**Panel handling cart for wall crews**

Crews who build walls from aerated concrete panels still stand each panel up by hand. That takes four people and costs backs and broken corners. A hire company for building equipment wants a self-propelled panel handling cart that one fitter can run while walking beside it. It takes a panel lying on edge, carries it along the wall line, stands it upright, and holds it in place under a beam until it is fixed. The cart goes from site to site, so depot staff must be able to exchange worn running gear with hand tools.

The panels are porous and dusty. Floors are bare concrete with grit and puddles, at -10 to 40 °C. If power fails or a line bursts, the panel must stay up and stay held.

The maker builds lift-truck attachments. Its mill takes work up to 1,400 x 700 mm, and there is no budget for moulds or press tools.

| Need | Target or limit |
|---|---|
| Panel | 600 wide, 200 thick, up to 3,200 mm long |
| Rated load | 300 kg |
| Panel's underside at pick-up | 950 mm above floor |
| Setting height | floor; in high halls, upstands to 1.0 m |
| Clear height for standing a panel up | 3.6 m |
| Panel's back ahead of the cart's running gear | at least 150 mm |
| Correction with the cart parked | 40 mm sideways each way, last 100 mm of rise, 3° of lean each way |
| Lane, travelling lengthwise with panel | 1.5 m wide |
| Stowed height; length without panel | 2.15 m; 2.1 m |
| Mass without panel | 1,400 kg |
| Floor slope | 3° |
| Travel speed | 0.5 m/s |
| Work between charges | 8 h |
| Volume | 30 a year |
| Works cost | under €60,000 |

---

## What the panel asks for

A load of 300 kg weighs 2.94 kN. The lane is 1.5 m wide and the panel 3.2 m long, so the cart can't turn round with it. It must run lengthwise, then go straight at the wall. In the lane the panel has to lie within the cart's own depth; at the wall it has to stand ahead of it.

## Getting from lane to wall

| Choice | Taken | Weighed | Why it loses |
|---|---|---|---|
| Bringing the panel forward | U-shaped chassis, mast on a carriage with 500 mm of reach | mast fixed at the front | 1,293 mm of depth becomes about 1,790; the lane is 1,500 |
| Height | two-stage mast | one stage | its top roller, at 1,150, would need track to 2,550; the limit is 2,150 |
| Wheels | four, each driven and steered ±100° | two steered, two fixed | can't go sideways to the wall |
| Hold | jaws on the long edges | suction | porous, dusty faces leak |
| Lifting and tilting | cylinders on one pump | electric screws | a motor, brake and drive for every axis, against the cost aim |

Drawn in, the panel's centre is 35 mm behind the front steering axes. Reached out, it is 465 mm ahead of them and tips with 2.94 x 0.465 = 1.37 kNm. Battery and power pack therefore sit at the back.

Alone they would allow only 1° of forward lean with the mast reached out and raised. The next 2° bring panel, head, carriage and inner mast, about 675 kg with their middle under 1.7 m above the tilt pivots, 59 mm forward: 6.6 x 0.059 = 0.39 kNm. So a steel bar of 80 x 80 x 800 mm lies in the rear cross tube, 1,060 mm behind the front steering axes. Its 40 kg give back 0.394 x 1.06 = 0.42 kNm, at some cost in battery time.

## Wheels that leave as a unit

The steering axes stand 1,160 mm apart along the panel and 1,010 mm across it. Each wheel, with its steering, hangs from one plate held by six M8 screws from below, so a depot can drop it out with the covers on.

- **Drive:** 1.27 Nm x 80 gives 102 Nm, say 90 after losses. Four wheels of 152 mm radius push 2.4 kN. A cart at its limit of 1,400 kg, with 300 kg of load, on 3° and with 3% rolling drag, needs 1.4 kN.
- **Steering:** 0.64 Nm x 100 x 4 gives 256 Nm, say 225. At an even 4.2 kN per wheel, a tyre dragging at 0.7 on its 50 mm offset needs 147 Nm. That serves up to 6.4 kN on a wheel. Reached out, the front two carry nearly all of about 15 kN, over 7 each, so they must be turned before the mast goes out, or on the motors' peak torque, which is to be tested. A crossed-roller ring carries each wheel's bracket.

## Reach, square on both sides

Four size 30 blocks run on two rails 752 mm apart. The whole chassis doesn't fit the mill, so each welded leg is milled alone for its rail, and a jig holds both legs by those seats while they are joined. The carriage is levelled over its blocks and their seats are cast in resin, which saves milling it.

One cross shaft drives a rack on each side, so the carriage can't skew. The motor is the wheels' 400 W type: 1.27 x 100 / 0.025 = 5.1 kN, rated 4.5. The slope needs about 0.5 kN. The surplus is the price of stocking one motor for five places.

## Mast and tilt

A 70 mm cylinder lifts the inner mast 700 mm, and two leaf chains lift the carriage 1,400. I estimate 285 kg for carriage, slide and head. With the panel that is 5.7 kN at the chains, and about 12.3 kN at the rod with the inner mast.

Pressure is limited to 40 bar, which gives 15.4 kN. The top bar sets that limit: 7.7 kN x 178 mm over 6,750 mm³ is 203 MPa, in steel that yields at 345 at this thickness.

Rollers run inside the channels. The panel alone loads each inner-mast roller with 2.94 x 600 / 290 / 2 = 3.0 kN, since the carriage hangs on chains 600 mm behind the panel's centre. Carriage and head, lighter and nearer the chains, add less than as much again; a roller's bearing stands 20.

The mast hangs from pivots 1,240 mm high. Two 40 mm cylinders push its foot on a lever of 214 mm: 2 x 15.1 kN x 0.214 = 6.4 kNm at 120 bar. The panel makes 2.94 x 0.72 = 2.1 kNm; with mast and head I expect about 4, and 4.6 when raised and leaning 3° forward.

## The last millimetres under the beam

A chain mast is too coarse for the final approach. The head therefore has its own short lift of ±150 mm and a side shift of ±50, each on two size 20 rails. Two 40 mm cylinders at 26 bar lift 6.5 kN, against about 4.9. They only push up, so they can't pull the carriage off its chains.

## Turning and gripping

A worm slewing drive turns the head ±95°. With losses of two thirds, 2.4 x 40 x 61 leaves 1.95 kNm, which I rate at 1.8. A panel gripped 400 mm off centre needs 1.2.

Each clamp is a parallelogram, so its jaw stays flat as it opens to 750 mm. A self-locking 16 kN actuator pulls on a 71 mm lever; the jaw is 227 mm out, so it presses with 5 kN. Upright, the panel hangs by friction on four rubber faces: 4 x 5 kN needs a coefficient of 0.15. Whether wet, dusty panels give that with a margin has to be measured before the clamp force is settled.

## Materials and processes at 30 a year

| Pieces | Material | Process | What it asks of the shape |
|---|---|---|---|
| Legs, mast, carriages, head | S355 | laser-cut plate, sawn section, welded | flat parts; seats milled after welding |
| Cabinet skins, leg covers | DC01, 2 mm | laser, fold | straight bends, welded corners |
| Gears, pinions, racks | C45 | cut teeth, induction-hardened | plain blanks |
| Rollers, pulleys, loose pins | 42CrMo4 | turned | tread and bearing seat in one chucking |
| Rims, motor bridges | aluminium 6061-T6 | turned, milled | open pockets |
| Guide pads, hose sheave | acetal | milled, turned | room to grow when warm |
| Jaw pads | natural rubber | cut from sheet | flat, glued |

Motors, reducers, slewing units, rails, bearings, chains, cylinders, actuators, valves and battery are bought.

## Hoses and cables through six motions

Eight lines run through an energy chain of 100 mm radius to the reach carriage. Six go on over a sheave on the inner mast to the lift carriage. Leads for clamps and scanner pass through the slewing drive's hollow middle. Wheel leads run inside the legs. A steering motor's plug comes within reach only with its module up to 200 mm down, so its lead has at least 240 mm to spare, in a loop between the leg's middle ribs, away from the steering gears.

## Building and servicing it

1. Weld and mill the frames, with the ballast bar welded into the rear cross tube before the legs close its ends, then screw in the four wheel modules.
2. Fit rails, cross shaft and reach carriage.
3. Pin the outer mast, lower in the inner mast, then the lift carriage. Two stop screws go in behind it.
4. Fit chains, head and clamps.
5. Fit covers, cabinet, battery and electrics.

The rear doors lift out, and the battery slides out over a level sill.

## Check against the brief

| Target | Verdict |
|---|---|
| Panel, 300 kg | to be tested; the drives have the force, as worked above |
| One fitter walking beside | to be tested; the cabinet has a radio receiver and antenna |
| Pick-up at 950 mm | met; underside down to 854 |
| Floor, and upstand of 1.0 m | upstand met; 1,154 with the longer end down. Floor met from about 1.8 m of panel: the head's middle comes down to 1,154, and the jaws reach 655 past it. The buyer must say whether shorter panels occur; they would need a lower head |
| Standing up in 3.6 m | met; 3.26 m plus clearance at the floor, with the longer end upward, reached out |
| 150 mm ahead | met; 179 even while the front wheels swing, and 155 when leaning 3° forward with the wheels turned to the wall |
| 40 mm sideways, 100 mm rise | met; 50 and 150 |
| 3° of lean each way | 5° backward met; 3° forward is within the cylinders' stroke, but not shown to be stable reached out and raised: 0.42 against 0.39 kNm rests on estimated masses. The whole balance has to be worked out from weighed parts, then tested |
| 1.5 m lane | met; 1,293, and under 1,390 while wheels swing |
| Height, length | met; 1,922 of 2,150 and 1,832 of 2,100 |
| 1,400 kg | about 1,240 with the ballast bar; to be weighed |
| 3° slope | to be tested; I estimate it stands to 6° at its worst |
| 0.5 m/s | met drawn in and lowered, 400 / 1.27 / 80 x 0.152 = 0.6; 0.1 when reached out or raised |
| 8 h | to be tested; 4.8 kWh allows 600 W on average |
| Grit, puddles, -10 to 40 °C | to be tested |
| Running gear exchanged with hand tools | to be tested; six screws free each wheel or module, and the steering motor's lead has a spare loop, since its plug comes within reach only as its module is lowered; the test must show that the loop goes back clear of the steering gears |
| Panel held without power | valves on the lifting and tilting cylinders, motor brakes, self-locking clamps; to be tested. The side shift's cylinder has no such valve and must get one: on a slope, a burst hose lets the panel drift sideways |
| Panel held under the beam until fixed | **missed** for a panel set tight against its neighbour, which the jaws must let go first; its guide is still to be designed |
| €60,000 | not costed; served by flat welded parts, four like wheel modules, one motor type for wheels and reach, and one pump |

Besides the side shift's missing valve, one trade-off and one miss remain. The jaws can't reach a panel lying on the floor, because the head stays above the chassis. And a panel can't be set tight against its neighbour while it is held: the fixed jaw and its pad take 25 mm of the joint. Let go there, it could fall on the fitter, so before release the cart must get a guide, clamped to the beam, that holds the panel's top from before the jaws open, while it slides home, until it is fixed. Its grip on the beams found on site, its strength and the way it lets the panel slide have to be worked out. This has to be tested with a full-size panel. The model doesn't have the guide.

design.py (build123d, millimetres) builds the pieces and their assembly, and ends with product, the parts list, where each made piece names the folder of its shop programs. Part 1 of 6:

FILE: design.py
"""Wall panel installation robot: four steered wheels, reach carriage, tilting chain mast, turning head and two clamps."""

import math
from collections import namedtuple

from build123d import *


# ---- Panel
PANEL_L, PANEL_W, PANEL_T = 3200, 600, 200
PANEL_X, PANEL_Y = -100, -320  # its middle, and its back face

# ---- Chassis
LEG_IN, LEG_OUT, LEG_Z, LEG_TOP = 410, 900, 390, 665
FRONT, BACK = -560, 660
SKIN, BEND_R = 2, 2
WALL_T, FLOOR_T, RIB_T, BELLY_T = 10, 8, 6, 4
MID_Y = (FRONT + BACK) / 2
FRAME_HALF, FRAME_OUT = (BACK - FRONT) / 2 - SKIN - 1, LEG_OUT - SKIN - 1
FLOOR_X, FLOOR_TOP, WALL_TOP = LEG_IN + WALL_T, LEG_Z + FLOOR_T, LEG_TOP - SKIN
RIB_YS = [MID_Y + y for y in (-602, -285, 285, 602)]  # one each side of a wheel module
STRINGER_X, STRINGER_H = 740, 100
CROSS, CROSS_WALL, CROSS_YS = 100, 4, (-248, 605)
BALLAST, BALLAST_L = 80, 800  # 40 kg in the rear cross tube; its ends stand back 10 for their welds
CROSS_TOP = LEG_Z + CROSS
BAY_FRONT, BAY_BACK = CROSS_YS[0] + CROSS / 2, CROSS_YS[1] - CROSS / 2
DECK_D, DECK_LIP = 200, CROSS + SKIN
CLEAT_X, CLEAT_YS, CLEAT_T = 885, (-480, -130, 230), 8
POST, POST_X, POST_YS = 30, 855, (435, 628)
DUCT_Y, DUCT_Z = 610, 600  # the cables' way across the back

# ---- Cabinet
CAB_FRONT, CAB_SEAM, CAB_TOP, RECESS = 340, 403, 1297, 403
CAB_IN, SHELF_T = LEG_OUT - SKIN, 8
CLEAT_REACH = CAB_IN - CLEAT_X
SHELF_TOP = WALL_TOP + SHELF_T
WING_W, WING_H = LEG_OUT - RECESS, CAB_TOP - LEG_TOP - 1
SIGN_L, SIGN_H, SIGN_AT = 434, 222, (-651, 1145)
DOOR_X, DOOR_W, DOOR_TOP, DOOR_LAP = 465, 780, 1245, 24  # the opening comes down to the floor, so that the battery slides out
DOOR_H, DOOR_Z = DOOR_TOP - SHELF_TOP, (DOOR_TOP + SHELF_TOP) / 2
DOOR_SCREWS = [(k * (DOOR_W + DOOR_LAP) / 4, (DOOR_H + DOOR_LAP) / 2) for k in range(-2, 3)] + [(s * (DOOR_W + DOOR_LAP) / 2, z) for s in (-1, 1) for z in (-100, 100)]
GASKET_T, DOOR_GAP, HOOK_T, HOOK_XS, HANDLE_HOLES = 4, 2.8, 6, (-360, -120, 120, 360), [(-60, 180), (60, 180)]  # a door stands in four hooks
BATTERY_WALL_X, PACK_WALL_X, LEAD_HOLE, LEAD_Z = -285, -41, 20, 1258  # two walls shut the oil off from battery and electrics; the leads cross them at the top
BEACON_Z, STOP_Z, RESET_Z, SWITCH_Z, INLET_Z, SIDE_STOP, ANTENNA_AT = 1200, 1090, 1032, 970, 850, (532, 1150), (600, 1215)
EARTH_AT = (50, 585)
BATTERY, BATTERY_AT = (480, 230, 240), (-560, 530)
BATTERY_SCREWS = [(x * (BATTERY[0] / 2 + 14), y * 70) for x in (-1, 1) for y in (-1, 1)]
BATTERY_POLES, PUMP_POLES = [(190, 60), (190, -60)], [(0, 30), (0, -30)]
PACK_AT, TANK, PACK_SCREWS = (-185, 530), (170, 200, 280), [(x * 70, y * 110) for x in (-1, 1) for y in (-1, 1)]
BACKPLATE_W, BACKPLATE_H, BACKPLATE_T, BOSS_D, BOSS_L = 740, 500, 4, 16, 20
BACKPLATE_Y, BACKPLATE_Z = CAB_SEAM + SKIN + BOSS_L, 975
BACKPLATE_SCREWS = [(x * (BACKPLATE_W / 2 - 15), y * (BACKPLATE_H / 2 - 15)) for x in (-1, 1) for y in (-1, 1)]
DRIVE_SPOTS, DRIVE_HOLES = [(300 - 70 * k, -130) for k in range(5)], [(0, -88), (0, 88)]  # on the backplate, as seen from behind
CHARGER_AT, CHARGER_HOLES = (-200, -150), [(-108, 0), (108, 0)]
CONTACTOR_SPOTS, CONTACTOR_HOLES = [(130, 180), (10, 180)], [(-42, 0), (42, 0)]
FUSE_AT, FUSE_HOLES = (280, 195), [(-55, 0), (55, 0)]
CHARGE_FUSE_AT, PRECHARGE_AT, CHARGE_FUSE_HOLES = (140, 228), (10, 228), [(-28, 0), (28, 0)]
BUS_AT, BUS_HOLES = (280, 135), [(-55, 0), (55, 0)]
DIN_AT, DIN_L, DIN_HOLES = (0, 40), 640, [(x, 0) for x in (-305, 0, 305)]
DIN_UNITS = {"Fuse block": (230, 100, 70), "Logic fuse": (165, 18, 70), "DC converter": (130, 40, 100), "Safety relay": (60, 23, 110), "Controller": (-100, 130, 75), "Radio receiver": (-230, 45, 70), "Mains breaker": (-277, 36, 70)}  # place, width, depth
BOARD_AT, BOARD_L, BOARD_W, BOARD_T, BOARD_GAP = (-200, 175), 160, 100, 1.6, 10
BOARD_HOLES = [(x * (BOARD_L / 2 - 5), y * (BOARD_W / 2 - 5)) for x in (-1, 0, 1) for y in (-1, 1)]
BOARD_PLUG_H = 10
BOARD_PLUGS = {"supply": (20, 41), "bus": (58, 41), "mast valves": (40, -41), "head valves": (-40, -41)}
HOSE_SLOT, CABLE_SLOT, SLOT_Y = (40, 88, -68), (330, 88, 305), 608  # length, width and place; hoses and cables go down here
ENTRY_T, ENTRY_SCREWS = 10, [(CABLE_SLOT[2] + s * (CABLE_SLOT[0] / 2 + 9), SLOT_Y) for s in (-1, 1)]
WINDOW = (68, 94)

# ---- Hoses and cables that move
Lane = namedtuple("Lane", "d x drop")  # its diameter, its place in the energy chain and on the sheave, and the y at which it leaves the cabinet
LANES = {"pressure": Lane(13, -126, 626), "return": Lane(13, -110, 642), "head motor": Lane(13, -94, 630), "head power": Lane(9, -80, 642), "head bus": Lane(5, -70, 626), "head valves": Lane(6, -61.5, 642),
         "mast valves": Lane(6, -52, 626), "mast bus": Lane(5, -44, 642)}
OIL, OVER_SHEAVE, FEED_X, FEED_Y, FLEX_R = ("pressure", "return"), list(LANES)[:6], 182, 192, 55  # hose SAE 100R17 of 13 mm bends to 50
MOTOR_LEAD, STEER_LEAD, MOTOR_DROP_Y, STEER_DROP_Y, REACH_DROP_Y, LIMIT_DROPS = 14, 10, 606, 588, 574, [(290, 642), (305, 642)]
DRAG_X, DRAG_W, DRAG_H, DRAG_WALL, DRAG_R, DRAG_PITCH, DRAG_LINKS, DRAG_BEND_Y = -86, 106, 30, 5, 100, 33, 8, 428  # the reach's energy chain
DRAG_START_Y = DRAG_BEND_Y - DRAG_LINKS * DRAG_PITCH
DRAG_SCREWS = [[(DRAG_X + s * 36, y) for s in (-1, 1)] for y in (DRAG_START_Y + 20, 382)]  # of its fixed and of its moving end
SHEAVE_AT, SHEAVE_R, SHEAVE_D, SHEAVE_W = (283, 1570), 74, 164, 81  # behind the left channel; the cables over it are rated to bend at 5 diameters
LOOP_Z, RISE_Y = 775, 57  # where they cross the lift carriage's foot, and rise again inside it

# ---- Wheel module, about its steering axis, with the wheel toward -y
TRACK, WHEELBASE = 1160, 1010
TYRE_D, TYRE_W, RIM_D, WHEEL_FACE = 304, 115, 272, -107
TREAD_COUNT, TREAD_DEPTH, TREAD_GROOVE = 22, 5, 4
TYRE_SEAT, TYRE_PRESS, RIM_LIP = RIM_D - 8, 0.35, 3  # the tyre's steel band is pressed on up to a lip; 0.23 of its grip is left at -20 C
AXLE_Z = TYRE_D / 2
MODULE_T, MODULE_HALF, MODULE_FRONT, MODULE_BACK = 15, 115, -105, 205
MODULE_Z = LEG_Z - MODULE_T
MODULE_SCREWS = [(x * 97, y) for x in (-1, 1) for y in (-85, 85, 185)]
RING_ID, RING_RACE, RING_OD, RING_H, RING_IN_PCD, RING_OUT_PCD = 90, 148, 210, 25, 112, 187  # crossed roller ring RU148
RING_SEAT, RING_MOUTH = 3, 60  # the recess that centres it is open at the plate's front edge
RING_TOP = MODULE_Z + RING_SEAT
RING_Z = RING_TOP - RING_H
DISC_D, DISC_T, DISC_Z, HUB_D, PILOT_H = 210, 20, 312, 140, 4
BRACKET_Y, BRACKET_T, BRACKET_R, GUSSET_T, GUSSET_X = 10, 12, 75, 8, 63
STEER_MODULE, STEER_TEETH, STEER_PINION_TEETH, BACKLASH = 2, 88, 22, 0.1
STEER_CENTRES = STEER_MODULE * (STEER_TEETH + STEER_PINION_TEETH) / 2
GEAR_Z, GEAR_W, STEER_PINION_W = 400, 20, 24
BRIDGE_HALF, BRIDGE_GAP, BRIDGE_H, BRIDGE_ROOF, BRIDGE_YS = 68, 44, 52, 12, (-50, -26, 50)  # about the pinion
BRIDGE_SCREWS, BRIDGE_DOWELS, DOWEL_D, DOWEL_L = [(x * 56, y) for x in (-1, 1) for y in (-14, 38)], [(x * 56, 12) for x in (-1, 1)], 10, 24
WHEEL_MOTOR_Y, WHEEL_SPIGOT, WHEEL_REDUCER_PCD, WHEEL_PCD, WHEEL_PILOT = 45, 90, 112, 76, 50  # hub reducer 130
RIM_DISH, RIM_POCKET, RIM_WEB, CAP_SEAT = 14, 23, 36, 104  # depths from the wheel's face, and the hub cap's seat
STEER_REDUCER_L, STEER_SPIGOT, STEER_REDUCER_PCD, STEER_SHAFT = 100, 80, 100, 22  # planetary reducer 90; the mesh puts 2.7 kN across its shaft, 4.6 at the peak
CABLE_HOLE_D, CABLE_HOLE_Y, DISC_FLOOR = 34, 45, 12  # passes the motor's M23 plug; a split bush then grips the lead

# ---- Bought families
Servo = namedtuple("Servo", "frame spigot circle screw shaft out key")
SERVO_60, SERVO_80 = Servo(60, 50, 70, 5, 14, 30, 5), Servo(80, 70, 90, 6, 19, 35, 6)
SERVO_FLANGE, SERVO_200_L, SERVO_400_L, SERVO_750_L = 8, 95, 135, 165
Guide = namedtuple("Guide", "w h pitch screw sink seat block_w block_l block_h under across along tap")
GUIDE_30 = Guide(28, 26, 80, 8, 14, 14, 60, 97, 45, 6, 40, 40, 10)  # HGR30 rail and HGH30CA block
GUIDE_20 = Guide(20, 17.5, 60, 5, 9.5, 9, 44, 77, 30, 4.6, 32, 36, 6)  # HGR20 rail and HGH20CA block
Ram = namedtuple("Ram", "outside bore rod foot top pin eye_w eye_r")  # foot and top of the barrel, from the base pin
BEARING_ID, BEARING_OD, BEARING_W = 25, 62, 25.4  # 3305-2RS, 20 kN at rest
CLEAR = {3: 3.4, 4: 4.5, 5: 5.5, 6: 6.6, 8: 9, 10: 11, 12: 13.5}
PLAY, LEAD_IN, FLOAT = 0.05, 0.5, 0.5  # off the shaft in a running fit; the chamfer at the mouth of a bore; end play of a pin through welded plates
BEARING_SEAT = BEARING_OD - 0.015  # M7, for an outer ring that turns; a shoulder and a circlip locate it
SHEAVE_SEAT = BEARING_OD - 0.2  # in acetal, which grows off its bearing when warm
HOLD_H, HOLD_HALF = 28, 20  # the valve block that a cylinder under load carries on its port

# ---- Reach
REACH = 500
RAIL_X, RAIL_L, LEDGE_W, LEDGE_T, LEDGE_Z, LEDGE_STEP = 376, 1120, 55, 25, 517, 4
RAIL_Y, RAIL_Z = MID_Y - FRAME_HALF + RAIL_L / 2, LEDGE_Z + LEDGE_T - LEDGE_STEP  # seat and shoulder are milled on each welded leg; a jig holds both legs by them while they are joined
BLOCK_YS = (20, 470)
SHAFT_Y, SHAFT_Z, SHAFT_D, SHAFT_L, SHAFT_HOLE, SHAFT_LEAD = -30, 478, 25, 642, 32, 1
RACK_MODULE, RACK_TEETH, REACH_PINION_TEETH, RACK_SIZE = 2.5, 74, 20, 25
RACK_PITCH, REACH_PINION_R = math.pi * RACK_MODULE, RACK_MODULE * REACH_PINION_TEETH / 2
RACK_L, RACK_Z = RACK_TEETH * RACK_PITCH, SHAFT_Z + REACH_PINION_R
RACK_Y, RACK_HOLES, RACK_HOLE_Z = SHAFT_Y + 32.5 * RACK_PITCH, range(-250, 251, 100), 13
REACH_PINION_W, REACH_HUB_D, REACH_HUB_L, KEY_W, KEY_H, KEY_L, KEY_DEEP = 24, 42, 20, 8, 7, 36, 4  # DIN 6885 key
REACH_PINION_L = REACH_PINION_W + REACH_HUB_L
KEY_X = (SHAFT_L - REACH_PINION_L) / 2
WEB_T, WEB_X, FLANGE_BOLTS = 15, 251, 99  # UCFL205 flange bearing; its wide holes set the backlash
GUARD_L, GUARD_HALF, GUARD_H, GUARD_Z = 74, 66, 56, 496
GEARBOX, GEARBOX_L, GEARBOX_BOLTS = 90, 125, 70
CLAMP_COLLAR_D, CLAMP_COLLAR_L, COLLAR_SCREW_R, COLLAR_SCREW_SEAT = 70, 40, 22, 8  # on its hollow shaft, for two M10
ARM_T, ARM_END, ARM_BUSH_D, ARM_BUSH_L = 10, (-140, 455), 30, 20  # the gearbox rides on the shaft, and its torque arm ends in a rubber bush
BUFFER_X, BUFFER_Z, BUFFER_D, BUFFER_L, STOP_T, LIMIT_DX = 160, 508, 30, 20, 8, 38
TAIL_T, TAIL_Y, TAIL_X = 10, BAY_BACK - STOP_T - BUFFER_L, BUFFER_X - BUFFER_D / 2  # the energy chain runs between the two tails
FRONT_STOP_Y, STAY_X = TAIL_Y - TAIL_T - REACH - BUFFER_L, 139
CHEEK_X, CHEEK_T, CHEEK_Z = 323, 12, 500
FOOT_T, CHOCK_T = 15, 4  # the carriage is levelled over its blocks and their seats are then cast
FOOT_Z = RAIL_Z + GUIDE_30.block_h + CHOCK_T
BEAM, BEAM_WALL, BEAM_L, BEAM_Y = 50, 4, 790, 375
LOW_BEAM_H, LOW_BEAM_Z = 70, 530
VALVE_PLATE_T, VALVE_PLATE_H, VALVE_AT, VALVE_HOLES, MANIFOLD_T = 10, 290, (170, 800), [(0, -68), (0, 68)], 25

# ---- Tilt
TILT, PIVOT, PIVOT_D, PIVOT_LUG_T = 5, (300, 1240), 30, 25
BALL_OD, BALL_D, BALL_W, BALL_RING_W = 47, 40.7, 22, 18  # spherical plain bearing GE30ES-2RS
PIVOT_SHIM_T, PIVOT_WASHER_T, PIVOT_TAP = 4, 8, 26  # the shim is cut from the sheet, 2 to 6, that fills the gap as welded
PIVOT_SEAT, PIVOT_GAP = BALL_OD - 0.015, PIVOT_SHIM_T + (BALL_W - BALL_RING_W) / 2
TILT_TOP, TILT_FOOT, TILT_X = (374, 1005), (75, 680), 367
TILT_L = math.dist(TILT_TOP, TILT_FOOT)
TILT_RAM = Ram(50, 40, 22, 26, 330, 20, 20, 22)
TILT_IN, TILT_OUT = 18, 22  # the rod's travel from plumb; its ends stop the mast clear of the cheeks
SPIGOT_D, SPIGOT_L, COLLAR_D, WASHER_T = 20, 7.5, 40, 3
TILT_DOUBLER_T, TILT_DOUBLER_Z, HOSE_WAY = 12, (-35, 50), (26, 48)  # a plate carries each cylinder's push across the mast's web to its flanges

# ---- Mast
LIFT = 700  # of the inner mast; the carriage goes twice as far
CHANNEL_W, CHANNEL_H, CHANNEL_T, MAST_Y = 130, 60, 8, 75  # drawn mast channel, its track within 0.5
MAST_BACK = MAST_Y + CHANNEL_W / 2
OUTER_X, OUTER_Z, OUTER_TOP = 335, 635, 1830
INNER_X, INNER_Z, INNER_TOP = 272, 655, 1922
TIE_W, TIE_H, TIE_WALL, TIE_Z, TIE_BACK = 60, 50, 4, 1413, 346
MAST_TIE_WALL, PIVOT_LUG_SEAM = 6, 50  # the tie frame takes the side shift's push to the pivot lugs, which are welded under it for so far
MAST_FOOT_HALF, MAST_FOOT_BACK, FOOT_RIB_T, FOOT_RIB_H = 315, 290, 12, 60
TOP_BAR_Z, TOP_BAR_T, TOP_BAR_W, LIFT_Y = 1884, 30, 45, 225
ROD_PIN_Z, PULLEY_Z, LUG_T = 1846, 1818, 10
LIFT_RAM = Ram(88, 70, 50, 0, 1786 - INNER_Z, 25, 20, 26)
CHAIN_X, CHAIN_R, CHAIN_PITCH, CHAIN_H, CHAIN_W = 178, 45, 12.7, 12, 17  # leaf chain LH0834
REAR_LINKS, WRAP_LINKS, FRONT_LINKS, END_LINKS = 27, 11, 79, 3  # up from the tie frame, over the pulley, and down to the carriage, where the last ones stay
PULLEY_D, PULLEY_W, PULLEY_GAP = 104, 38, 42
ANCHOR_D, ANCHOR_HEAD, ANCHOR_SHANK, ANCHOR_SLOT, ANCHOR_EYE, ANCHOR_LUG_T = 22, 30, 80, 8.6, 24, 15
ROLLER_PLAY, ROLLER_W, ROLLER_GAP, BEARING_GAP = 0.8, 34, 11, 14  # rollers are turned last, to the track as measured after welding; gaps from the stub's seat
ROLLER_D, ROLLER_LEAN = CHANNEL_W - 2 * CHANNEL_T - ROLLER_PLAY, ROLLER_PLAY / 2 - 0.02
MAST_ROLLERS, CARRIAGE_ROLLERS = [[(MAST_Y + ROLLER_LEAN, low), (MAST_Y - ROLLER_LEAN, high)] for low, high in ((715, 1005), (800, 1150))]  # set toward the flanges that the load leans them on, so that it hangs plumb
SHIM_T = 1.5  # cut from the sheet that leaves 0.3 of side play in each mast
PAD_L, PAD_H, PAD_T, PAD_SCREWS = 90, 30, OUTER_X - CHANNEL_T - INNER_X - SHIM_T - 0.3, (-25, 25)
OUTER_PAD_Z, INNER_PAD_Z, CARRIAGE_PAD_ZS = 1785, 860, (885, 1065)
WIRE_AT, LEVEL_AT, SENSOR_HOLES = (-235, 215), (235, 215), [(0, -38), (0, 38)]
WIRE_BOX, EYE_STUD, EYE_H = (60, 60, 80), 10, 14

# ---- Lift carriage and head slide
SIDE_X, SIDE_T, CARRIAGE_Z, CARRIAGE_TOP, CARRIAGE_BACK = 197, 12, 740, 1475, 135
FACE_Y, FACE_T, FACE_HALF, SHELF_PLATE_T = -63, 12, 220, 10
BLOCK_SEAT, RAIL_SEAT, SEAT_ROOM = 3, 1.5, 2  # seats with a shoulder are milled so deep for the head's blocks and rails after welding
ANCHOR_BAR_Z, ANCHOR_BAR_T = CARRIAGE_Z, 20
STOP_BAR, STOP_BAR_L, STOP_BAR_X, STOP_SCREW_D, STOP_SCREW_L, STOP_TAP = 30, 50, SIDE_X + 3, 12, 30, 35
OVERRUN = 10  # so far over full lift the anchor bar meets the heads of two stop screws, which keep the carriage in the mast
HEAD_VALVE_Y, IO_Z, IO_HOLES = 45, 820, [(-68, 0), (68, 0)]
FINE, FINE_X, FINE_Y, FINE_BASE_Z = 150, 235, -138, 1045
FINE_RAM = Ram(50, 40, 28, 30, 415, 16, 20, 18)
PILOT_X = 220  # a pilot hose runs down here to each cylinder's holding valve
FINE_RAIL_X, FINE_RAIL_L, FINE_BLOCK_ZS = 140, 720, (1180, 1420)
SLIDE_Y = FACE_Y - FACE_T - GUIDE_20.block_h
SLIDE_HALF, SLIDE_T, SLIDE_Z, SLIDE_TOP = 187, 12, 980, 1722
SLIDE_BACK, SLIDE_FRONT = SLIDE_Y + RAIL_SEAT, SLIDE_Y - SLIDE_T - RAIL_SEAT
BAR_L, BAR_W, BAR_H, HOOD_T, HOOD_Z, HOOD_D = 516, 65, 40, 3, 1458, 50
CLEVIS_REACH, CLEVIS_R, CLEVIS_GAP, PIN_D = 60, 22, 22, 16
SHIFT, SHIFT_RAIL_DZ, SHIFT_RAIL_L, SHIFT_BLOCK_X = 50, 120, 360, 85
SHIFT_Y, SHIFT_HALF, SHIFT_T = SLIDE_Y - SLIDE_T - GUIDE_20.block_h, 150, 15
SHIFT_RAM_Z, SHIFT_RAM_XS = 1095, (-112, 135)
SHIFT_RAM = Ram(40, 32, 18, 22, 166, 16, 26, 16)

# ---- Head
HEAD_Z, TURN = 1304, 95
SLEW_Y, SLEW_H, SLEW_FLANGE, SLEW_SPIGOT, SLEW_PCD = SHIFT_Y - SHIFT_T, 93, 14, 100, 160  # worm slewing drive
SLEW_TURN = -70  # its motor hangs down, where the head beam never sweeps
SLEW_SCREWS, SLEW_TAPS = [[(131 * math.cos(a), 131 * math.sin(a)) for a in (math.radians(turn + at) for at in (-25, 20, 70, 110, 160, 205))] for turn in (0, SLEW_TURN)]
WORM_DZ, WORM_DY, WORM_END, HEAD_REDUCER_L, HEAD_REDUCER_PCD = 135, 47, 130, 105, 100
HEAD_Y, HEAD_T, HEAD_HALF, HEAD_TUBE_DZ = SLEW_Y - SLEW_H, 15, 130, 130
CLAMP_X, JAW_HALF, JAW_TIP, JAW_HEEL, JAW_T, JAW_PAD_T = 560, 95, -556, -374, 8, 4
PANEL_LOW, PANEL_TOP = HEAD_Z - PANEL_W / 2, HEAD_Z + PANEL_W / 2
LOW_PAD_T, LOW_JAW_T, LOW_JAW_TIP, POST_BACK, POST_FOOT_T = 10, 15, -573, -190, 20
POST_Z, POST_IN = PANEL_LOW - LOW_PAD_T, JAW_HALF - LUG_T
LOW_JAW_SCREWS = [(x * 55, y) for x in (-1, 1) for y in (-296, -214)]
LINK, LINK_ANGLE, SWING, SQUEEZE = 236, 16, 50, 5
NECK_PIVOT, LINK_PIVOT, NECK_ELBOW = (-222, 1575), (-168, 1657), (-322, 1641)
LINK_ALONG = (-math.cos(math.radians(LINK_ANGLE)), math.sin(math.radians(LINK_ANGLE)))
NECK_TIP, LINK_TIP = [(y + LINK * LINK_ALONG[0], z + LINK * LINK_ALONG[1]) for y, z in (NECK_PIVOT, LINK_PIVOT)]
NECK_T, NECK_R, LINK_HALF, LINK_T, SLEEVE_D, SLEEVE_L, BUSH_D, BUSH_L = 12, 19, 70, 6, 30, 168, 20, 20
LINK_EYE = (66, -28)  # along the link and square to it
ROD_EYE = (LINK_PIVOT[0] + LINK_EYE[0] * LINK_ALONG[0] + LINK_EYE[1] * LINK_ALONG[1], LINK_PIVOT[1] + LINK_EYE[0] * LINK_ALONG[1] - LINK_EYE[1] * LINK_ALONG[0])
ACTUATOR_Z = POST_Z + POST_FOOT_T + CLEVIS_REACH
ACTUATOR_IN, ACTUATOR_OUT = 12, 58  # the rod's travel from shut on a panel; its end switch stops the upper link clear of the jaw plate
HEAD_BEAM_W, HEAD_BEAM_H, HEAD_BEAM_L, HEAD_BEAM_TOP = 120, 50, 1356, 1545
HEAD_BEAM_Y, HEAD_BEAM_Z, HEAD_BEAM_BACK = PANEL_Y + HEAD_BEAM_W / 2, HEAD_BEAM_TOP - HEAD_BEAM_H, PANEL_Y + HEAD_BEAM_W
ROD_GAP = 40  # the beam is half as wide here, and an actuator's rod goes in behind it
BEAM_MIDDLE_L, BEAM_END_L = 2 * CLAMP_X - ROD_GAP, (HEAD_BEAM_L - ROD_GAP) / 2 - CLAMP_X  # butt-welded and ground flush
SCANNER_Y, SCANNER_SEAT, SCANNER_HOLES = -219, 8, [(-39, -14), (39, -14)]
LEAD_TOP, LEAD_LOW, LEAD_TOP_D, LEAD_LOW_D = (0, -235), (-160, -295), 10, 12  # the scanner's lead runs inside the beam
THRUST_T, NECK_PLAY = 1, 0.2  # a thrust washer lies behind each end of a gooseneck
CLEVIS_GRIP, NECK_GRIP, LINK_GRIP = CLEVIS_GAP + 2 * LUG_T, NECK_PLAY + NECK_T + THRUST_T + LUG_T, 2 * JAW_HALF + 2  # a link pin is 2 longer than its weldment is wide
BUSH_BORE, KEEPER_D, KEEPER_L = PIN_D + 0.08, 5, 10  # pressing closes a bush by 0.05; set screws keep a link pin from turning or sliding

SIDES = (1, -1)
CUT = Mode.SUBTRACT
ORIGIN = ((0, 0),)


# ---------------------------------------------------------------- Features that many pieces use
def ring(pcd, count, start=0):
    return [(pcd / 2 * math.cos(a), pcd / 2 * math.sin(a)) for a in (math.radians(start + 360 * k / count) for k in range(count))]


def moved(spots, by):
    return [(x + by[0], y + by[1]) for x, y in spots]


def grid(dx, dy, about=(0, 0)):
    return moved([(x * dx / 2, y * dy / 2) for x in (-1, 1) for y in (-1, 1)], about)


def rail_holes(guide, length):
    count = round(length / guide.pitch)
    return [(k - (count - 1) / 2) * guide.pitch for k in range(count)]


def rect(x0, x1, y0, y1, r=0, mode=Mode.ADD):
    with Locations(((x0 + x1) / 2, (y0 + y1) / 2)):
        if r:
            RectangleRounded(abs(x1 - x0), abs(y1 - y0), r, mode=mode)
        else:
            Rectangle(abs(x1 - x0), abs(y1 - y0), mode=mode)


def outline(*corners, mode=Mode.ADD):
    area = sum(p[0] * q[1] - q[0] * p[1] for p, q in zip(corners, corners[1:] + corners[:1]))
    Polygon(*(corners if area > 0 else corners[::-1]), align=None, mode=mode)


def discs(d, spots=ORIGIN, mode=Mode.ADD):
    with Locations(*spots):
        Circle(d / 2, mode=mode)


def holes(d, spots=ORIGIN):
    discs(d, spots, CUT)


def stroke(p, q, width, mode=Mode.ADD):
    """A bar with round ends from p to q."""
    with Locations(((p[0] + q[0]) / 2, (p[1] + q[1]) / 2)):
        SlotCenterToCenter(math.dist(p, q), width, math.degrees(math.atan2(q[1] - p[1], q[0] - p[0])), mode=mode)


def lobe(centre, r, p, q):
    """A round end about centre, joined by its tangents to p and q; p, centre, q go anticlockwise."""
    touch = []
    for corner, way in ((p, 1), (q, -1)):
        a = math.atan2(corner[1] - centre[1], corner[0] - centre[0]) + way * math.acos(r / math.dist(corner, centre))
        touch.append((centre[0] + r * math.cos(a), centre[1] + r * math.sin(a)))
    outline(p, touch[0], centre, touch[1], q)
    discs(2 * r, [centre])


def block(x0, x1, y0, y1, z0, z1, mode=Mode.ADD):
    with Locations(((x0 + x1) / 2, (y0 + y1) / 2, (z0 + z1) / 2)):
        Box(abs(x1 - x0), abs(y1 - y0), abs(z1 - z0), mode=mode)


def barrel(d, z0, z1, spots=ORIGIN, mode=Mode.ADD):
    with Locations(*[(x, y, (z0 + z1) / 2) for x, y in spots]):
        Cylinder(d / 2, abs(z1 - z0), mode=mode)


def bore(d, z0, z1, spots=ORIGIN):
    barrel(d, z0, z1, spots, CUT)


def barrel_x(d, x0, x1, spots=ORIGIN, mode=Mode.ADD):
    """Along x; spots are (y, z)."""
    with Locations(*[((x0 + x1) / 2, y, z) for y, z in spots]):
        Cylinder(d / 2, abs(x1 - x0), rotation=(0, 90, 0), mode=mode)


def barrel_y(d, y0, y1, spots=ORIGIN, mode=Mode.ADD):
    """Along y; spots are (x, z)."""
    with Locations(*[(x, (y0 + y1) / 2, z) for x, z in spots]):
        Cylinder(d / 2, abs(y1 - y0), rotation=(90, 0, 0), mode=mode)


def lead_in(piece, d, *heights):
    """Chamfers the mouths of the bores of that diameter: all of them, or those at the heights given."""
    rims = [edge for edge in piece.edges().filter_by(GeomType.CIRCLE) if edge.is_closed and abs(2 * edge.radius - d) < 0.01]
    chamfer([edge for edge in rims if not heights or round(edge.arc_center.Z, 2) in heights], LEAD_IN)


def half_section(profile):
    """The face to revolve about z, from (diameter, z) corners; a third number is the radius of the arc that arrives there."""
    with BuildSketch(Plane.XZ) as section:
        with BuildLine():
            for p, q in zip(profile, profile[1:] + profile[:1]):
                if len(q) > 2:
                    RadiusArc((p[0] / 2, p[1]), (q[0] / 2, q[1]), q[2])
                else:
                    Line((p[0] / 2, p[1]), (q[0] / 2, q[1]))
        make_face()
    return section.sketch


def turned(profile):
    with BuildPart() as piece:
        revolve(half_section(profile), Axis.Z)
    return piece.part


def tube_section(w, h, wall):
    with BuildSketch() as section:
        RectangleRounded(w, h, 1.5 * wall)
        RectangleRounded(w - 2 * wall, h - 2 * wall, 0.5 * wall, mode=CUT)
    return section.sketch


def tube(w, h, wall, length):
    with BuildPart() as piece:
        extrude(tube_section(w, h, wall), length / 2, both=True)
    return piece.part


def bar(w, h, length):
    with BuildPart() as piece:
        with BuildSketch():
            Rectangle(w, h)
        extrude(amount=length / 2, both=True)
    return piece.part


def flange(way, edge, half, height, t=SKIN, r=BEND_R, wider=(0, 0), middle=0):
    """Folds up the edge of a sheet that lies at that distance toward the angle way, about x = middle; wider closes a corner at either end."""
    out = Vector(1, 0, 0).rotate(Axis.Z, way)
    along, root = out.cross(Vector(0, 0, 1)), out * edge + Vector(middle, 0, 0)
    with BuildSketch(Plane(root, out, along)) as bend:
        discs(2 * (r + t), [(0, r + t)])
        holes(2 * r, [(0, r + t)])
        rect(0, r + t, 0, r + t, mode=Mode.INTERSECT)
    extrude(bend.sketch, half, both=True)
    with BuildSketch(Plane(root - along * (half + wider[0]), out, along)) as wall:
        rect(r, r + t, r + t, height)
    extrude(wall.sketch, 2 * half + sum(wider))


def gear_section(module, teeth):
    """Involute teeth of 20 degrees, the first one on +x."""
    r, pressure = module * teeth / 2, math.radians(20)
    base, root, tip = r * math.cos(pressure), r - 1.25 * module, r + module
    involute = lambda a: math.tan(a) - a
    half = lambda at: (math.pi * module / 2 - BACKLASH) / (2 * r) + involute(pressure) - involute(math.acos(min(base / at, 1)))
    polar = lambda at, a: (at * math.cos(a), at * math.sin(a))
    start, step, edges = max(base, root), 2 * math.pi / teeth, []
    for k in range(teeth):
        for way in (-1, 1):
            edges.append(Edge.make_three_point_arc(*[polar(at, k * step + way * half(at)) for at in (start, r, tip)]))
            if start > root:
                edges.append(Edge.make_line(*[polar(at, k * step + way * half(at)) for at in (root, start)]))
        edges.append(Edge.make_three_point_arc(*[polar(tip, k * step + way * half(tip)) for way in (-1, 0, 1)]))
        edges.append(Edge.make_three_point_arc(*[polar(root, k * step + a) for a in (half(root), step / 2, step - half(root))]))
    return Face(Wire(edges))


# ---------------------------------------------------------------- Chassis
FLOOR_AXES = [(TRACK / 2 - FLOOR_X, s * WHEELBASE / 2, -s) for s in SIDES]


def make_leg_floor():
    with BuildPart() as piece:
        with BuildSketch():
            rect(0, FRAME_OUT - FLOOR_X, -FRAME_HALF, FRAME_HALF)
            for x, y, inward in FLOOR_AXES:  # keyholes that pass the steering gear and its motor
                holes(186, [(x, y)])
                rect(x - BRIDGE_HALF - 4, x + BRIDGE_HALF + 4, y, y + inward * (STEER_CENTRES + BRIDGE_YS[2] + 5), 10, CUT)
                holes(8, [(x + u, y + inward * v) for u, v in MODULE_SCREWS])
            holes(CLEAR[6], {(CLEAT_X - FLOOR_X, s * (y - MID_Y)) for y in CLEAT_YS for s in SIDES})
        extrude(amount=FLOOR_T)
    return piece.part


def make_leg_wall():
    with BuildPart() as piece:
        with BuildSketch() as plate:
            rect(MID_Y - FRAME_HALF, MID_Y + FRAME_HALF, LEG_Z, WALL_TOP)
            chamfer(plate.vertices().group_by(Axis.Y)[-1], 3)
            rect(DUCT_Y - WINDOW[0] / 2, DUCT_Y + WINDOW[0] / 2, DUCT_Z - WINDOW[1] / 2, DUCT_Z + WINDOW[1] / 2, 10, CUT)
            holes(SHAFT_HOLE, [(SHAFT_Y, SHAFT_Z)])  # the cross shaft goes in here
        extrude(amount=WALL_T)
    return piece.part


def make_leg_rib():
    with BuildPart() as piece:
        with BuildSketch():
            outline((FLOOR_X + 12, FLOOR_TOP), (CLEAT_X - 20, FLOOR_TOP), (FRAME_OUT, FLOOR_TOP + 32), (FRAME_OUT, WALL_TOP - 4), (FRAME_OUT - 4, WALL_TOP), (FLOOR_X, WALL_TOP), (FLOOR_X, FLOOR_TOP + 12))
            rect(FLOOR_X + 45, FRAME_OUT - 35, FLOOR_TOP + STRINGER_H, WALL_TOP - 35, 30, CUT)
        extrude(amount=RIB_T)
    return piece.part


def make_leg_stringer():
    """Stands between two ribs, and takes a wheel's load back to them."""
    with BuildPart() as piece:
        with BuildSketch() as plate:
            rect(RIB_T / 2, RIB_YS[1] - RIB_YS[0] - RIB_T / 2, 0, STRINGER_H)
            chamfer(plate.vertices().group_by(Axis.Y)[0], 8)
        extrude(amount=RIB_T)
    return piece.part


def make_cross_tube():
    return tube(CROSS, CROSS, CROSS_WALL, 2 * LEG_IN)


def make_ballast_bar():
    """Lets the mast lean 3 degrees forward when it is reached out and raised."""
    return bar(BALLAST, BALLAST, BALLAST_L)


def make_belly_plate():
    with BuildPart() as piece:
        with BuildSketch():
            rect(-LEG_IN, LEG_IN, BAY_FRONT, BAY_BACK)
            holes(20, grid(700, 500, (0, (BAY_FRONT + BAY_BACK) / 2)))  # drains
            for x in (-268, -228, 218, 298):  # for the cable ties
                stroke((x, 295), (x, 305), 5, CUT)
            holes(6, DRAG_SCREWS[0])
        extrude(amount=BELLY_T)
    return piece.part


def make_deck():
    with BuildPart() as piece:
        with BuildSketch():
            rect(-LEG_IN, LEG_IN, 0, DECK_D - SKIN - BEND_R)
        extrude(amount=SKIN)
        flange(270, 0, LEG_IN, DECK_LIP)
    return piece.part


BELLY_TOP = LEG_Z + 6 + BELLY_T
FLANGE_SPOTS = [(SHAFT_Y + s * FLANGE_BOLTS / 2, SHAFT_Z) for s in SIDES]
GEARBOX_SPOTS = grid(GEARBOX_BOLTS, GEARBOX_BOLTS, (SHAFT_Y, SHAFT_Z))


def make_bearing_web():
    top = SHAFT_Z + 36
    with BuildPart() as piece:
        with BuildSketch():
            outline((BAY_FRONT, BELLY_TOP + 8), (BAY_FRONT + 8, BELLY_TOP), (SHAFT_Y + 110, BELLY_TOP), (SHAFT_Y + 110, BELLY_TOP + 20), (SHAFT_Y + 70, top), (SHAFT_Y - 66, top), (SHAFT_Y - 66, CROSS_TOP), (BAY_FRONT, CROSS_TOP))
            holes(SHAFT_HOLE, [(SHAFT_Y, SHAFT_Z)])
            holes(12, FLANGE_SPOTS)
        extrude(amount=WEB_T)
    return piece.part


def make_gearbox_web():
    """Takes the end of the torque arm."""
    with BuildPart() as piece:
        with BuildSketch():
            outline((BAY_FRONT, BELLY_TOP + 8), (BAY_FRONT + 8, BELLY_TOP), (ARM_END[0] + 40, BELLY_TOP), (ARM_END[0] + 15, CROSS_TOP - 10), (BAY_FRONT, CROSS_TOP - 10))
            holes(10, [ARM_END])
        extrude(amount=WEB_T)
    return piece.part


def make_torque_arm():
    half = GEARBOX / 2
    with BuildPart() as piece:
        with BuildSketch():
            rect(SHAFT_Y - half, SHAFT_Y + half, SHAFT_Z - half, SHAFT_Z + half, 5)
            stroke(ARM_END, (SHAFT_Y, SHAFT_Z), ARM_BUSH_D + 16)
            holes(SHAFT_HOLE, [(SHAFT_Y, SHAFT_Z)])
            holes(ARM_BUSH_D, [ARM_END])
            holes(CLEAR[8], GEARBOX_SPOTS)
        extrude(amount=ARM_T)
    return piece.part


def make_stop_bracket():
    """Carries a rubber buffer and a proximity switch."""
    with BuildPart() as piece:
        with BuildSketch() as plate:
            rect(-25, LIMIT_DX + 14, BELLY_TOP - BUFFER_Z, 17)
            fillet(plate.vertices().group_by(Axis.Y)[-1], 8)
            holes(8)
            holes(12, [(LIMIT_DX, 0)])
        extrude(amount=STOP_T)
    return piece.part


def make_stop_stay():
    """Takes the front buffer's push over the cross shaft into the cross tube."""
    back, top = FRONT_STOP_Y - STOP_T, BUFFER_Z + 12
    with BuildPart() as piece:
        with BuildSketch():
            outline((BAY_FRONT, BELLY_TOP + 8), (BAY_FRONT + 8, BELLY_TOP), (back - 8, BELLY_TOP), (back, BELLY_TOP + 8), (back, top), (SHAFT_Y - 66, top), (SHAFT_Y - 66, CROSS_TOP), (BAY_FRONT, CROSS_TOP))
            stroke((SHAFT_Y, SHAFT_Z), (back, SHAFT_Z), SHAFT_HOLE, CUT)
            holes(16, FLANGE_SPOTS[1:])  # for the key that drives the bearing's screw
        extrude(amount=STOP_T)
    return piece.part


GUARD_SCREWS = [(CLEAT_REACH, s * 48) for s in SIDES]


def make_pinion_guard():
    """Lies on its top, with x = 0 at the bearing's web; only the hub and the teeth under the rack come through."""
    hub, wheel = SHAFT_L / 2 - REACH_PINION_L - WEB_X - WEB_T, SHAFT_L / 2 - WEB_X - WEB_T
    with BuildPart() as piece:
        with BuildSketch():
            rect(0, GUARD_L - FOLD, FOLD - GUARD_HALF, GUARD_HALF - FOLD)
            rect(hub - 3, wheel, -17, 17, 3, CUT)
            rect(wheel - REACH_PINION_W - 3, wheel + 3, -26, 26, 3, CUT)
            holes(CLEAR[6], GUARD_SCREWS)
        extrude(amount=SKIN)
        flange(0, GUARD_L - FOLD, GUARD_HALF - FOLD, GUARD_H)
        for way in (90, 270):
            flange(way, GUARD_HALF - FOLD, (GUARD_L - FOLD) / 2, GUARD_H, middle=(GUARD_L - FOLD) / 2)
    return piece.part


LEDGE_RAIL_X = LEG_IN - LEDGE_W / 2 - RAIL_X
LEDGE_SHOULDER, LEDGE_HOLES = LEDGE_RAIL_X - GUIDE_30.w / 2, [(LEDGE_RAIL_X, z) for z in rail_holes(GUIDE_30, RAIL_L)]


def make_rail_ledge():
    with BuildPart() as piece:
        with BuildSketch():
            Rectangle(LEDGE_W, LEDGE_T)
            rect(LEDGE_SHOULDER, LEDGE_W, LEDGE_T / 2 - LEDGE_STEP, LEDGE_T, mode=CUT)
        extrude(amount=RAIL_L / 2, both=True)
        barrel_y(8, -LEDGE_T, LEDGE_T, LEDGE_HOLES, CUT)
    return piece.part


POST_L = WALL_TOP - FLOOR_TOP


def make_cabinet_post():
    with BuildPart() as piece:
        with BuildSketch():
            Rectangle(POST, POST)
        extrude(amount=POST_L)
        bore(10, POST_L - 26, POST_L)
    return piece.part


COVER_W, COVER_L, FOLD = LEG_OUT - LEG_IN, CAB_SEAM - 1 - FRONT, SKIN + BEND_R
CORNER = BEND_R - 0.2  # flanges reach this far into a welded corner


def make_left_leg_cover():
    """Lies on its top; the flanges are the front and the outer side."""
    with BuildPart() as piece:
        with BuildSketch():
            Rectangle(COVER_W - FOLD, COVER_L - FOLD)
        extrude(amount=SKIN)
        flange(0, (COVER_W - FOLD) / 2, (COVER_L - FOLD) / 2, LEG_TOP - LEG_Z, wider=(0, CORNER))
        flange(270, (COVER_L - FOLD) / 2, (COVER_W - FOLD) / 2, LEG_TOP - LEG_Z, wider=(CORNER, 0))
    return piece.part


def make_right_leg_cover():
    with BuildPart() as piece:
        add(make_left_leg_cover())
        mirror(about=Plane.YZ, mode=Mode.REPLACE)
    return piece.part


def cleat(width):
    with BuildPart() as piece:
        with BuildSketch() as plate:
            rect(-12, CLEAT_REACH, -width / 2, width / 2)
            fillet(plate.vertices().group_by(Axis.X)[0], 6)
            holes(6)
        extrude(amount=CLEAT_T)
    return piece.part


def make_cover_cleat():
    return cleat(60)


def make_guard_cleat():
    return cleat(22)


# ---------------------------------------------------------------- Cabinet
CAB_D, CAB_MID = BACK - CAB_SEAM, (BACK + CAB_SEAM) / 2
POST_SPOTS = [(s * POST_X, y) for s in SIDES for y in POST_YS]
PANEL_HOLE = 22.5  # for 22 mm push buttons, IEC 60947-5-1
BACK_UNITS = [(0, z) for z in (BEACON_Z, STOP_Z, SWITCH_Z, INLET_Z, RESET_Z)]


def make_cabinet_hood():
    """Lies on its top; the flanges are the two sides."""
    with BuildPart() as piece:
        with BuildSketch():
            Rectangle(2 * (LEG_OUT - FOLD), CAB_D)
        extrude(amount=SKIN)
        for way in (0, 180):
            flange(way, LEG_OUT - FOLD, CAB_D / 2, CAB_TOP - LEG_Z)
        barrel_x(PANEL_HOLE, -LEG_OUT - 1, -CAB_IN + 1, [(y - CAB_MID, CAB_TOP - z) for y, z in (SIDE_STOP, ANTENNA_AT)], CUT)
    return piece.part


def cabinet_wall(foot):
    with BuildSketch() as wall:
        rect(-CAB_IN, CAB_IN, foot, CAB_TOP - SKIN)
        fillet(wall.vertices().group_by(Axis.Y)[-1], BEND_R + 0.5)
    return wall.sketch


def make_cabinet_front():
    with BuildPart() as piece:
        extrude(cabinet_wall(WALL_TOP), SKIN)
    return piece.part


def make_cabinet_back():
    with BuildPart() as piece:
        with BuildSketch():
            add(cabinet_wall(LEG_Z))
            for x in (-DOOR_X, DOOR_X):
                rect(x - DOOR_W / 2, x + DOOR_W / 2, DOOR_Z - DOOR_H / 2, DOOR_Z + DOOR_H / 2, 10, CUT)
                holes(8.75, moved(DOOR_SCREWS, (x, DOOR_Z)))  # M6 clinch nuts
            holes(PANEL_HOLE, BACK_UNITS)
        extrude(amount=SKIN)
    return piece.part


SHELF_TAPS = moved(BATTERY_SCREWS, BATTERY_AT) + moved(PACK_SCREWS, PACK_AT)


def make_cabinet_floor():
    with BuildPart() as piece:
        with BuildSketch():
            rect(-CAB_IN, CAB_IN, CAB_SEAM + SKIN, BACK - SKIN)
            for length, width, x in (HOSE_SLOT, CABLE_SLOT):
                rect(x - length / 2, x + length / 2, SLOT_Y - width / 2, SLOT_Y + width / 2, 10, CUT)
            holes(CLEAR[10], POST_SPOTS)
            holes(8, SHELF_TAPS)
            holes(6, [EARTH_AT])
            holes(5, ENTRY_SCREWS)
        extrude(amount=SHELF_T)
    return piece.part


def make_cabinet_wing():
    with BuildPart() as piece:
        with BuildSketch():
            Rectangle(WING_W - 2 * FOLD, WING_H - 2 * FOLD)
        extrude(amount=SKIN)
        for way, edge, half in ((0, WING_W, WING_H), (90, WING_H, WING_W), (180, WING_W, WING_H), (270, WING_H, WING_W)):
            flange(way, edge / 2 - FOLD, half / 2 - FOLD, CAB_SEAM - CAB_FRONT, wider=(CORNER, CORNER))
    return piece.part


def make_sign_plate():
    with BuildPart() as piece:
        with BuildSketch():
            RectangleRounded(SIGN_L, SIGN_H, 3)
        extrude(amount=1)
    return piece.part


def door_face():
    with BuildSketch() as face:
        RectangleRounded(DOOR_W + 2 * DOOR_LAP, DOOR_H + 2 * DOOR_LAP, DOOR_LAP / 2)
        holes(CLEAR[6], DOOR_SCREWS)
    return face.sketch


def make_service_door():
    with BuildPart() as piece:
        extrude(door_face(), SKIN)
        bore(CLEAR[5], 0, SKIN, HANDLE_HOLES)
    return piece.part


def make_door_hook():
    """x runs out from the cabinet; the door's edge stands on y = 0, and the slope draws it onto its gasket."""
    throat = DOOR_GAP + SKIN + 0.2
    with BuildPart() as piece:
        with BuildSketch():
            outline((0, -30), (8, -30), (16, -8), (16, 15), (throat + 5, 15), (throat, 5), (throat, 0), (0, 0))
        extrude(amount=HOOK_T)
    return piece.part


BATTERY_LEADS, PUMP_LEADS = [[(at[1] + y, LEAD_Z) for _, y in poles] for at, poles in ((BATTERY_AT, BATTERY_POLES), (PACK_AT, PUMP_POLES))]
PUMP_BUS = (PACK_AT[1], LEAD_Z - 30)


def bay_wall(leads):
    with BuildPart() as piece:
        with BuildSketch():
            rect(CAB_SEAM + SKIN, BACK - SKIN, SHELF_TOP, CAB_TOP - SKIN)
            holes(LEAD_HOLE, leads)
        extrude(amount=SKIN)
    return piece.part


def make_battery_wall():
    return bay_wall(BATTERY_LEADS)


def make_pack_wall():
    return bay_wall(BATTERY_LEADS + PUMP_LEADS + [PUMP_BUS])


def make_backplate_boss():
    with BuildPart() as piece:
        with BuildSketch():
            discs(BOSS_D)
            holes(6)
        extrude(amount=BOSS_L)
    return piece.part


BACKPLATE_TAPS = [p for at in DRIVE_SPOTS for p in moved(DRIVE_HOLES, at)] + [
    p for spots, *places in ((CHARGER_HOLES, CHARGER_AT), (CONTACTOR_HOLES, *CONTACTOR_SPOTS), (FUSE_HOLES, FUSE_AT), (CHARGE_FUSE_HOLES, CHARGE_FUSE_AT, PRECHARGE_AT), (BUS_HOLES, BUS_AT), (DIN_HOLES, DIN_AT))
    for at in places for p in moved(spots, at)]


def make_backplate():
    with BuildPart() as piece:
        with BuildSketch():
            RectangleRounded(BACKPLATE_W, BACKPLATE_H, 6)
            holes(CLEAR[6], BACKPLATE_SCREWS)
            holes(4, BACKPLATE_TAPS)
            holes(4.2, moved(BOARD_HOLES, BOARD_AT))  # M3 standoffs
        extrude(amount=BACKPLATE_T)
    return piece.part


def make_valve_board():
    with BuildPart() as piece:
        with BuildSketch():
            Rectangle(BOARD_L, BOARD_W)
            holes(3.2, BOARD_HOLES)
        extrude(amount=BOARD_T)
    return piece.part


# ---------------------------------------------------------------- Wheel module
RING_OUT_SPOTS, RING_IN_SPOTS = ring(RING_OUT_PCD, 12), ring(RING_IN_PCD, 6)
BRIDGE_SPOTS, DOWEL_SPOTS = [moved(spots, (0, STEER_CENTRES)) for spots in (BRIDGE_SCREWS, BRIDGE_DOWELS)]
MODULE_BORE, RING_RECESS = RING_RACE + 6, RING_OD + 0.15
WHEEL_SPOTS, WHEEL_REDUCER_SPOTS, STEER_REDUCER_SPOTS = ring(WHEEL_PCD, 6), ring(WHEEL_REDUCER_PCD, 6, 30), ring(STEER_REDUCER_PCD, 4, 45)

def make_module_plate():
    """Lies upside down. The ring's recess and the bridge's dowels set the gears' centres."""
    floor, d = MODULE_T - RING_SEAT, RING_RECESS
    with BuildPart() as piece:
        with BuildSketch():
            rect(-MODULE_HALF, MODULE_HALF, MODULE_FRONT, MODULE_BACK, 10)
            holes(MODULE_BORE)
            holes(CLEAR[8], MODULE_SCREWS)  # from below, so that a module drops out with the covers on
            holes(8, RING_OUT_SPOTS)
            holes(6, BRIDGE_SPOTS)
            holes(DOWEL_D, DOWEL_SPOTS)
        extrude(amount=MODULE_T)
        block(-RING_MOUTH / 2, RING_MOUTH / 2, MODULE_FRONT - 1, 0, floor, MODULE_T, CUT)
        revolve(half_section([(0, floor), (d, floor), (d, MODULE_T - LEAD_IN), (d + 2 * LEAD_IN, MODULE_T), (0, MODULE_T)]), Axis.Z, mode=CUT)
    return piece.part


GEAR_D, GEAR_FOOT, GEAR_H, GEAR_BORE, RING_PILOT = STEER_MODULE * (STEER_TEETH + 2), GEAR_Z - RING_TOP, GEAR_Z + GEAR_W - RING_TOP, 76, RING_ID - PLAY
STEERING_GEAR = [(GEAR_BORE, -PILOT_H), (RING_PILOT - 2, -PILOT_H), (RING_PILOT, 1 - PILOT_H), (RING_PILOT, 0), (HUB_D, 0), (HUB_D, GEAR_FOOT), (GEAR_D, GEAR_FOOT), (GEAR_D, GEAR_H), (GEAR_BORE + 4, GEAR_H), (GEAR_BORE, GEAR_H - 2)]


def make_steering_gear():
    with BuildPart() as piece:
        revolve(half_section(STEERING_GEAR), Axis.Z)
        with BuildSketch(Plane.XY.offset(GEAR_FOOT)):
            Circle(GEAR_D)
            add(gear_section(STEER_MODULE, STEER_TEETH), mode=CUT)
        extrude(amount=GEAR_W, mode=CUT)
        bore(CLEAR[8], 0, GEAR_H, RING_IN_SPOTS)
    return piece.part


STEER_KEY, STEER_KEY_TOP = 6, 13.8  # DIN 6885 keyway in a 22 mm bore


def make_steering_pinion():
    with BuildPart() as piece:
        with BuildSketch():
            add(gear_section(STEER_MODULE, STEER_PINION_TEETH))
            holes(STEER_SHAFT)
        extrude(amount=STEER_PINION_W)
        lead_in(piece, STEER_SHAFT, STEER_PINION_W)
        block(0, STEER_KEY_TOP, -STEER_KEY / 2, STEER_KEY / 2, 0, STEER_PINION_W, CUT)
    return piece.part


def end_washer(d, screw, t=WASHER_T):
    with BuildPart() as piece:
        with BuildSketch():
            discs(d)
            holes(CLEAR[screw])
        extrude(amount=t)
    return piece.part


def make_pinion_washer():
    return end_washer(30, 6)


def make_motor_bridge():
    with BuildPart() as piece:
        block(-BRIDGE_HALF, BRIDGE_HALF, BRIDGE_YS[0], BRIDGE_YS[2], 0, BRIDGE_H)
        block(-BRIDGE_GAP, BRIDGE_GAP, BRIDGE_YS[0], BRIDGE_YS[2], 0, BRIDGE_H - BRIDGE_ROOF, CUT)  # room for the pinion
        block(-BRIDGE_HALF, BRIDGE_HALF, BRIDGE_YS[0], BRIDGE_YS[1], 0, BRIDGE_H - BRIDGE_ROOF, CUT)  # room for the gear
        bore(STEER_SPIGOT, 0, BRIDGE_H)
        bore(6, 0, BRIDGE_H, STEER_REDUCER_SPOTS)
        bore(DOWEL_D, 0, BRIDGE_H, BRIDGE_DOWELS)
        bore(CLEAR[6], 0, BRIDGE_H, BRIDGE_SCREWS)
        lead_in(piece, STEER_SPIGOT, BRIDGE_H)
    return piece.part


DISC_H, DISC_BORE = RING_Z - DISC_Z, 83
SWIVEL_DISC = [(0, 0), (DISC_D - 4, 0), (DISC_D, 2), (DISC_D, DISC_T - 2), (DISC_D - 4, DISC_T), (HUB_D, DISC_T), (HUB_D, DISC_H), (RING_PILOT, DISC_H), (RING_PILOT, DISC_H + PILOT_H - 1), (RING_PILOT - 2, DISC_H + PILOT_H), (DISC_BORE, DISC_H + PILOT_H), (DISC_BORE, DISC_FLOOR), (0, DISC_FLOOR)]


def make_swivel_disc():
    with BuildPart() as piece:
        revolve(half_section(SWIVEL_DISC), Axis.Z)
        bore(8, DISC_H - 18, DISC_H, RING_IN_SPOTS)
        bore(CABLE_HOLE_D, 0, DISC_H + PILOT_H, [(0, CABLE_HOLE_Y)])
        lead_in(piece, CABLE_HOLE_D, 0)
    return piece.part


def make_wheel_bracket():
    with BuildPart() as piece:
        with BuildSketch():
            rect(-BRACKET_R, BRACKET_R, 0, DISC_Z - AXLE_Z)
            Circle(BRACKET_R)
            holes(WHEEL_SPIGOT)
            holes(CLEAR[8], WHEEL_REDUCER_SPOTS)
        extrude(amount=BRACKET_T)
        lead_in(piece, WHEEL_SPIGOT, BRACKET_T)
    return piece.part


def make_wheel_gusset():
    with BuildPart() as piece:
        with BuildSketch():
            outline((8, 0), (48, 0), (48, -40), (20, AXLE_Z - DISC_Z), (0, AXLE_Z - DISC_Z), (0, -8))
        extrude(amount=GUSSET_T)
    return piece.part


RIM_BORE = TYRE_SEAT - 20
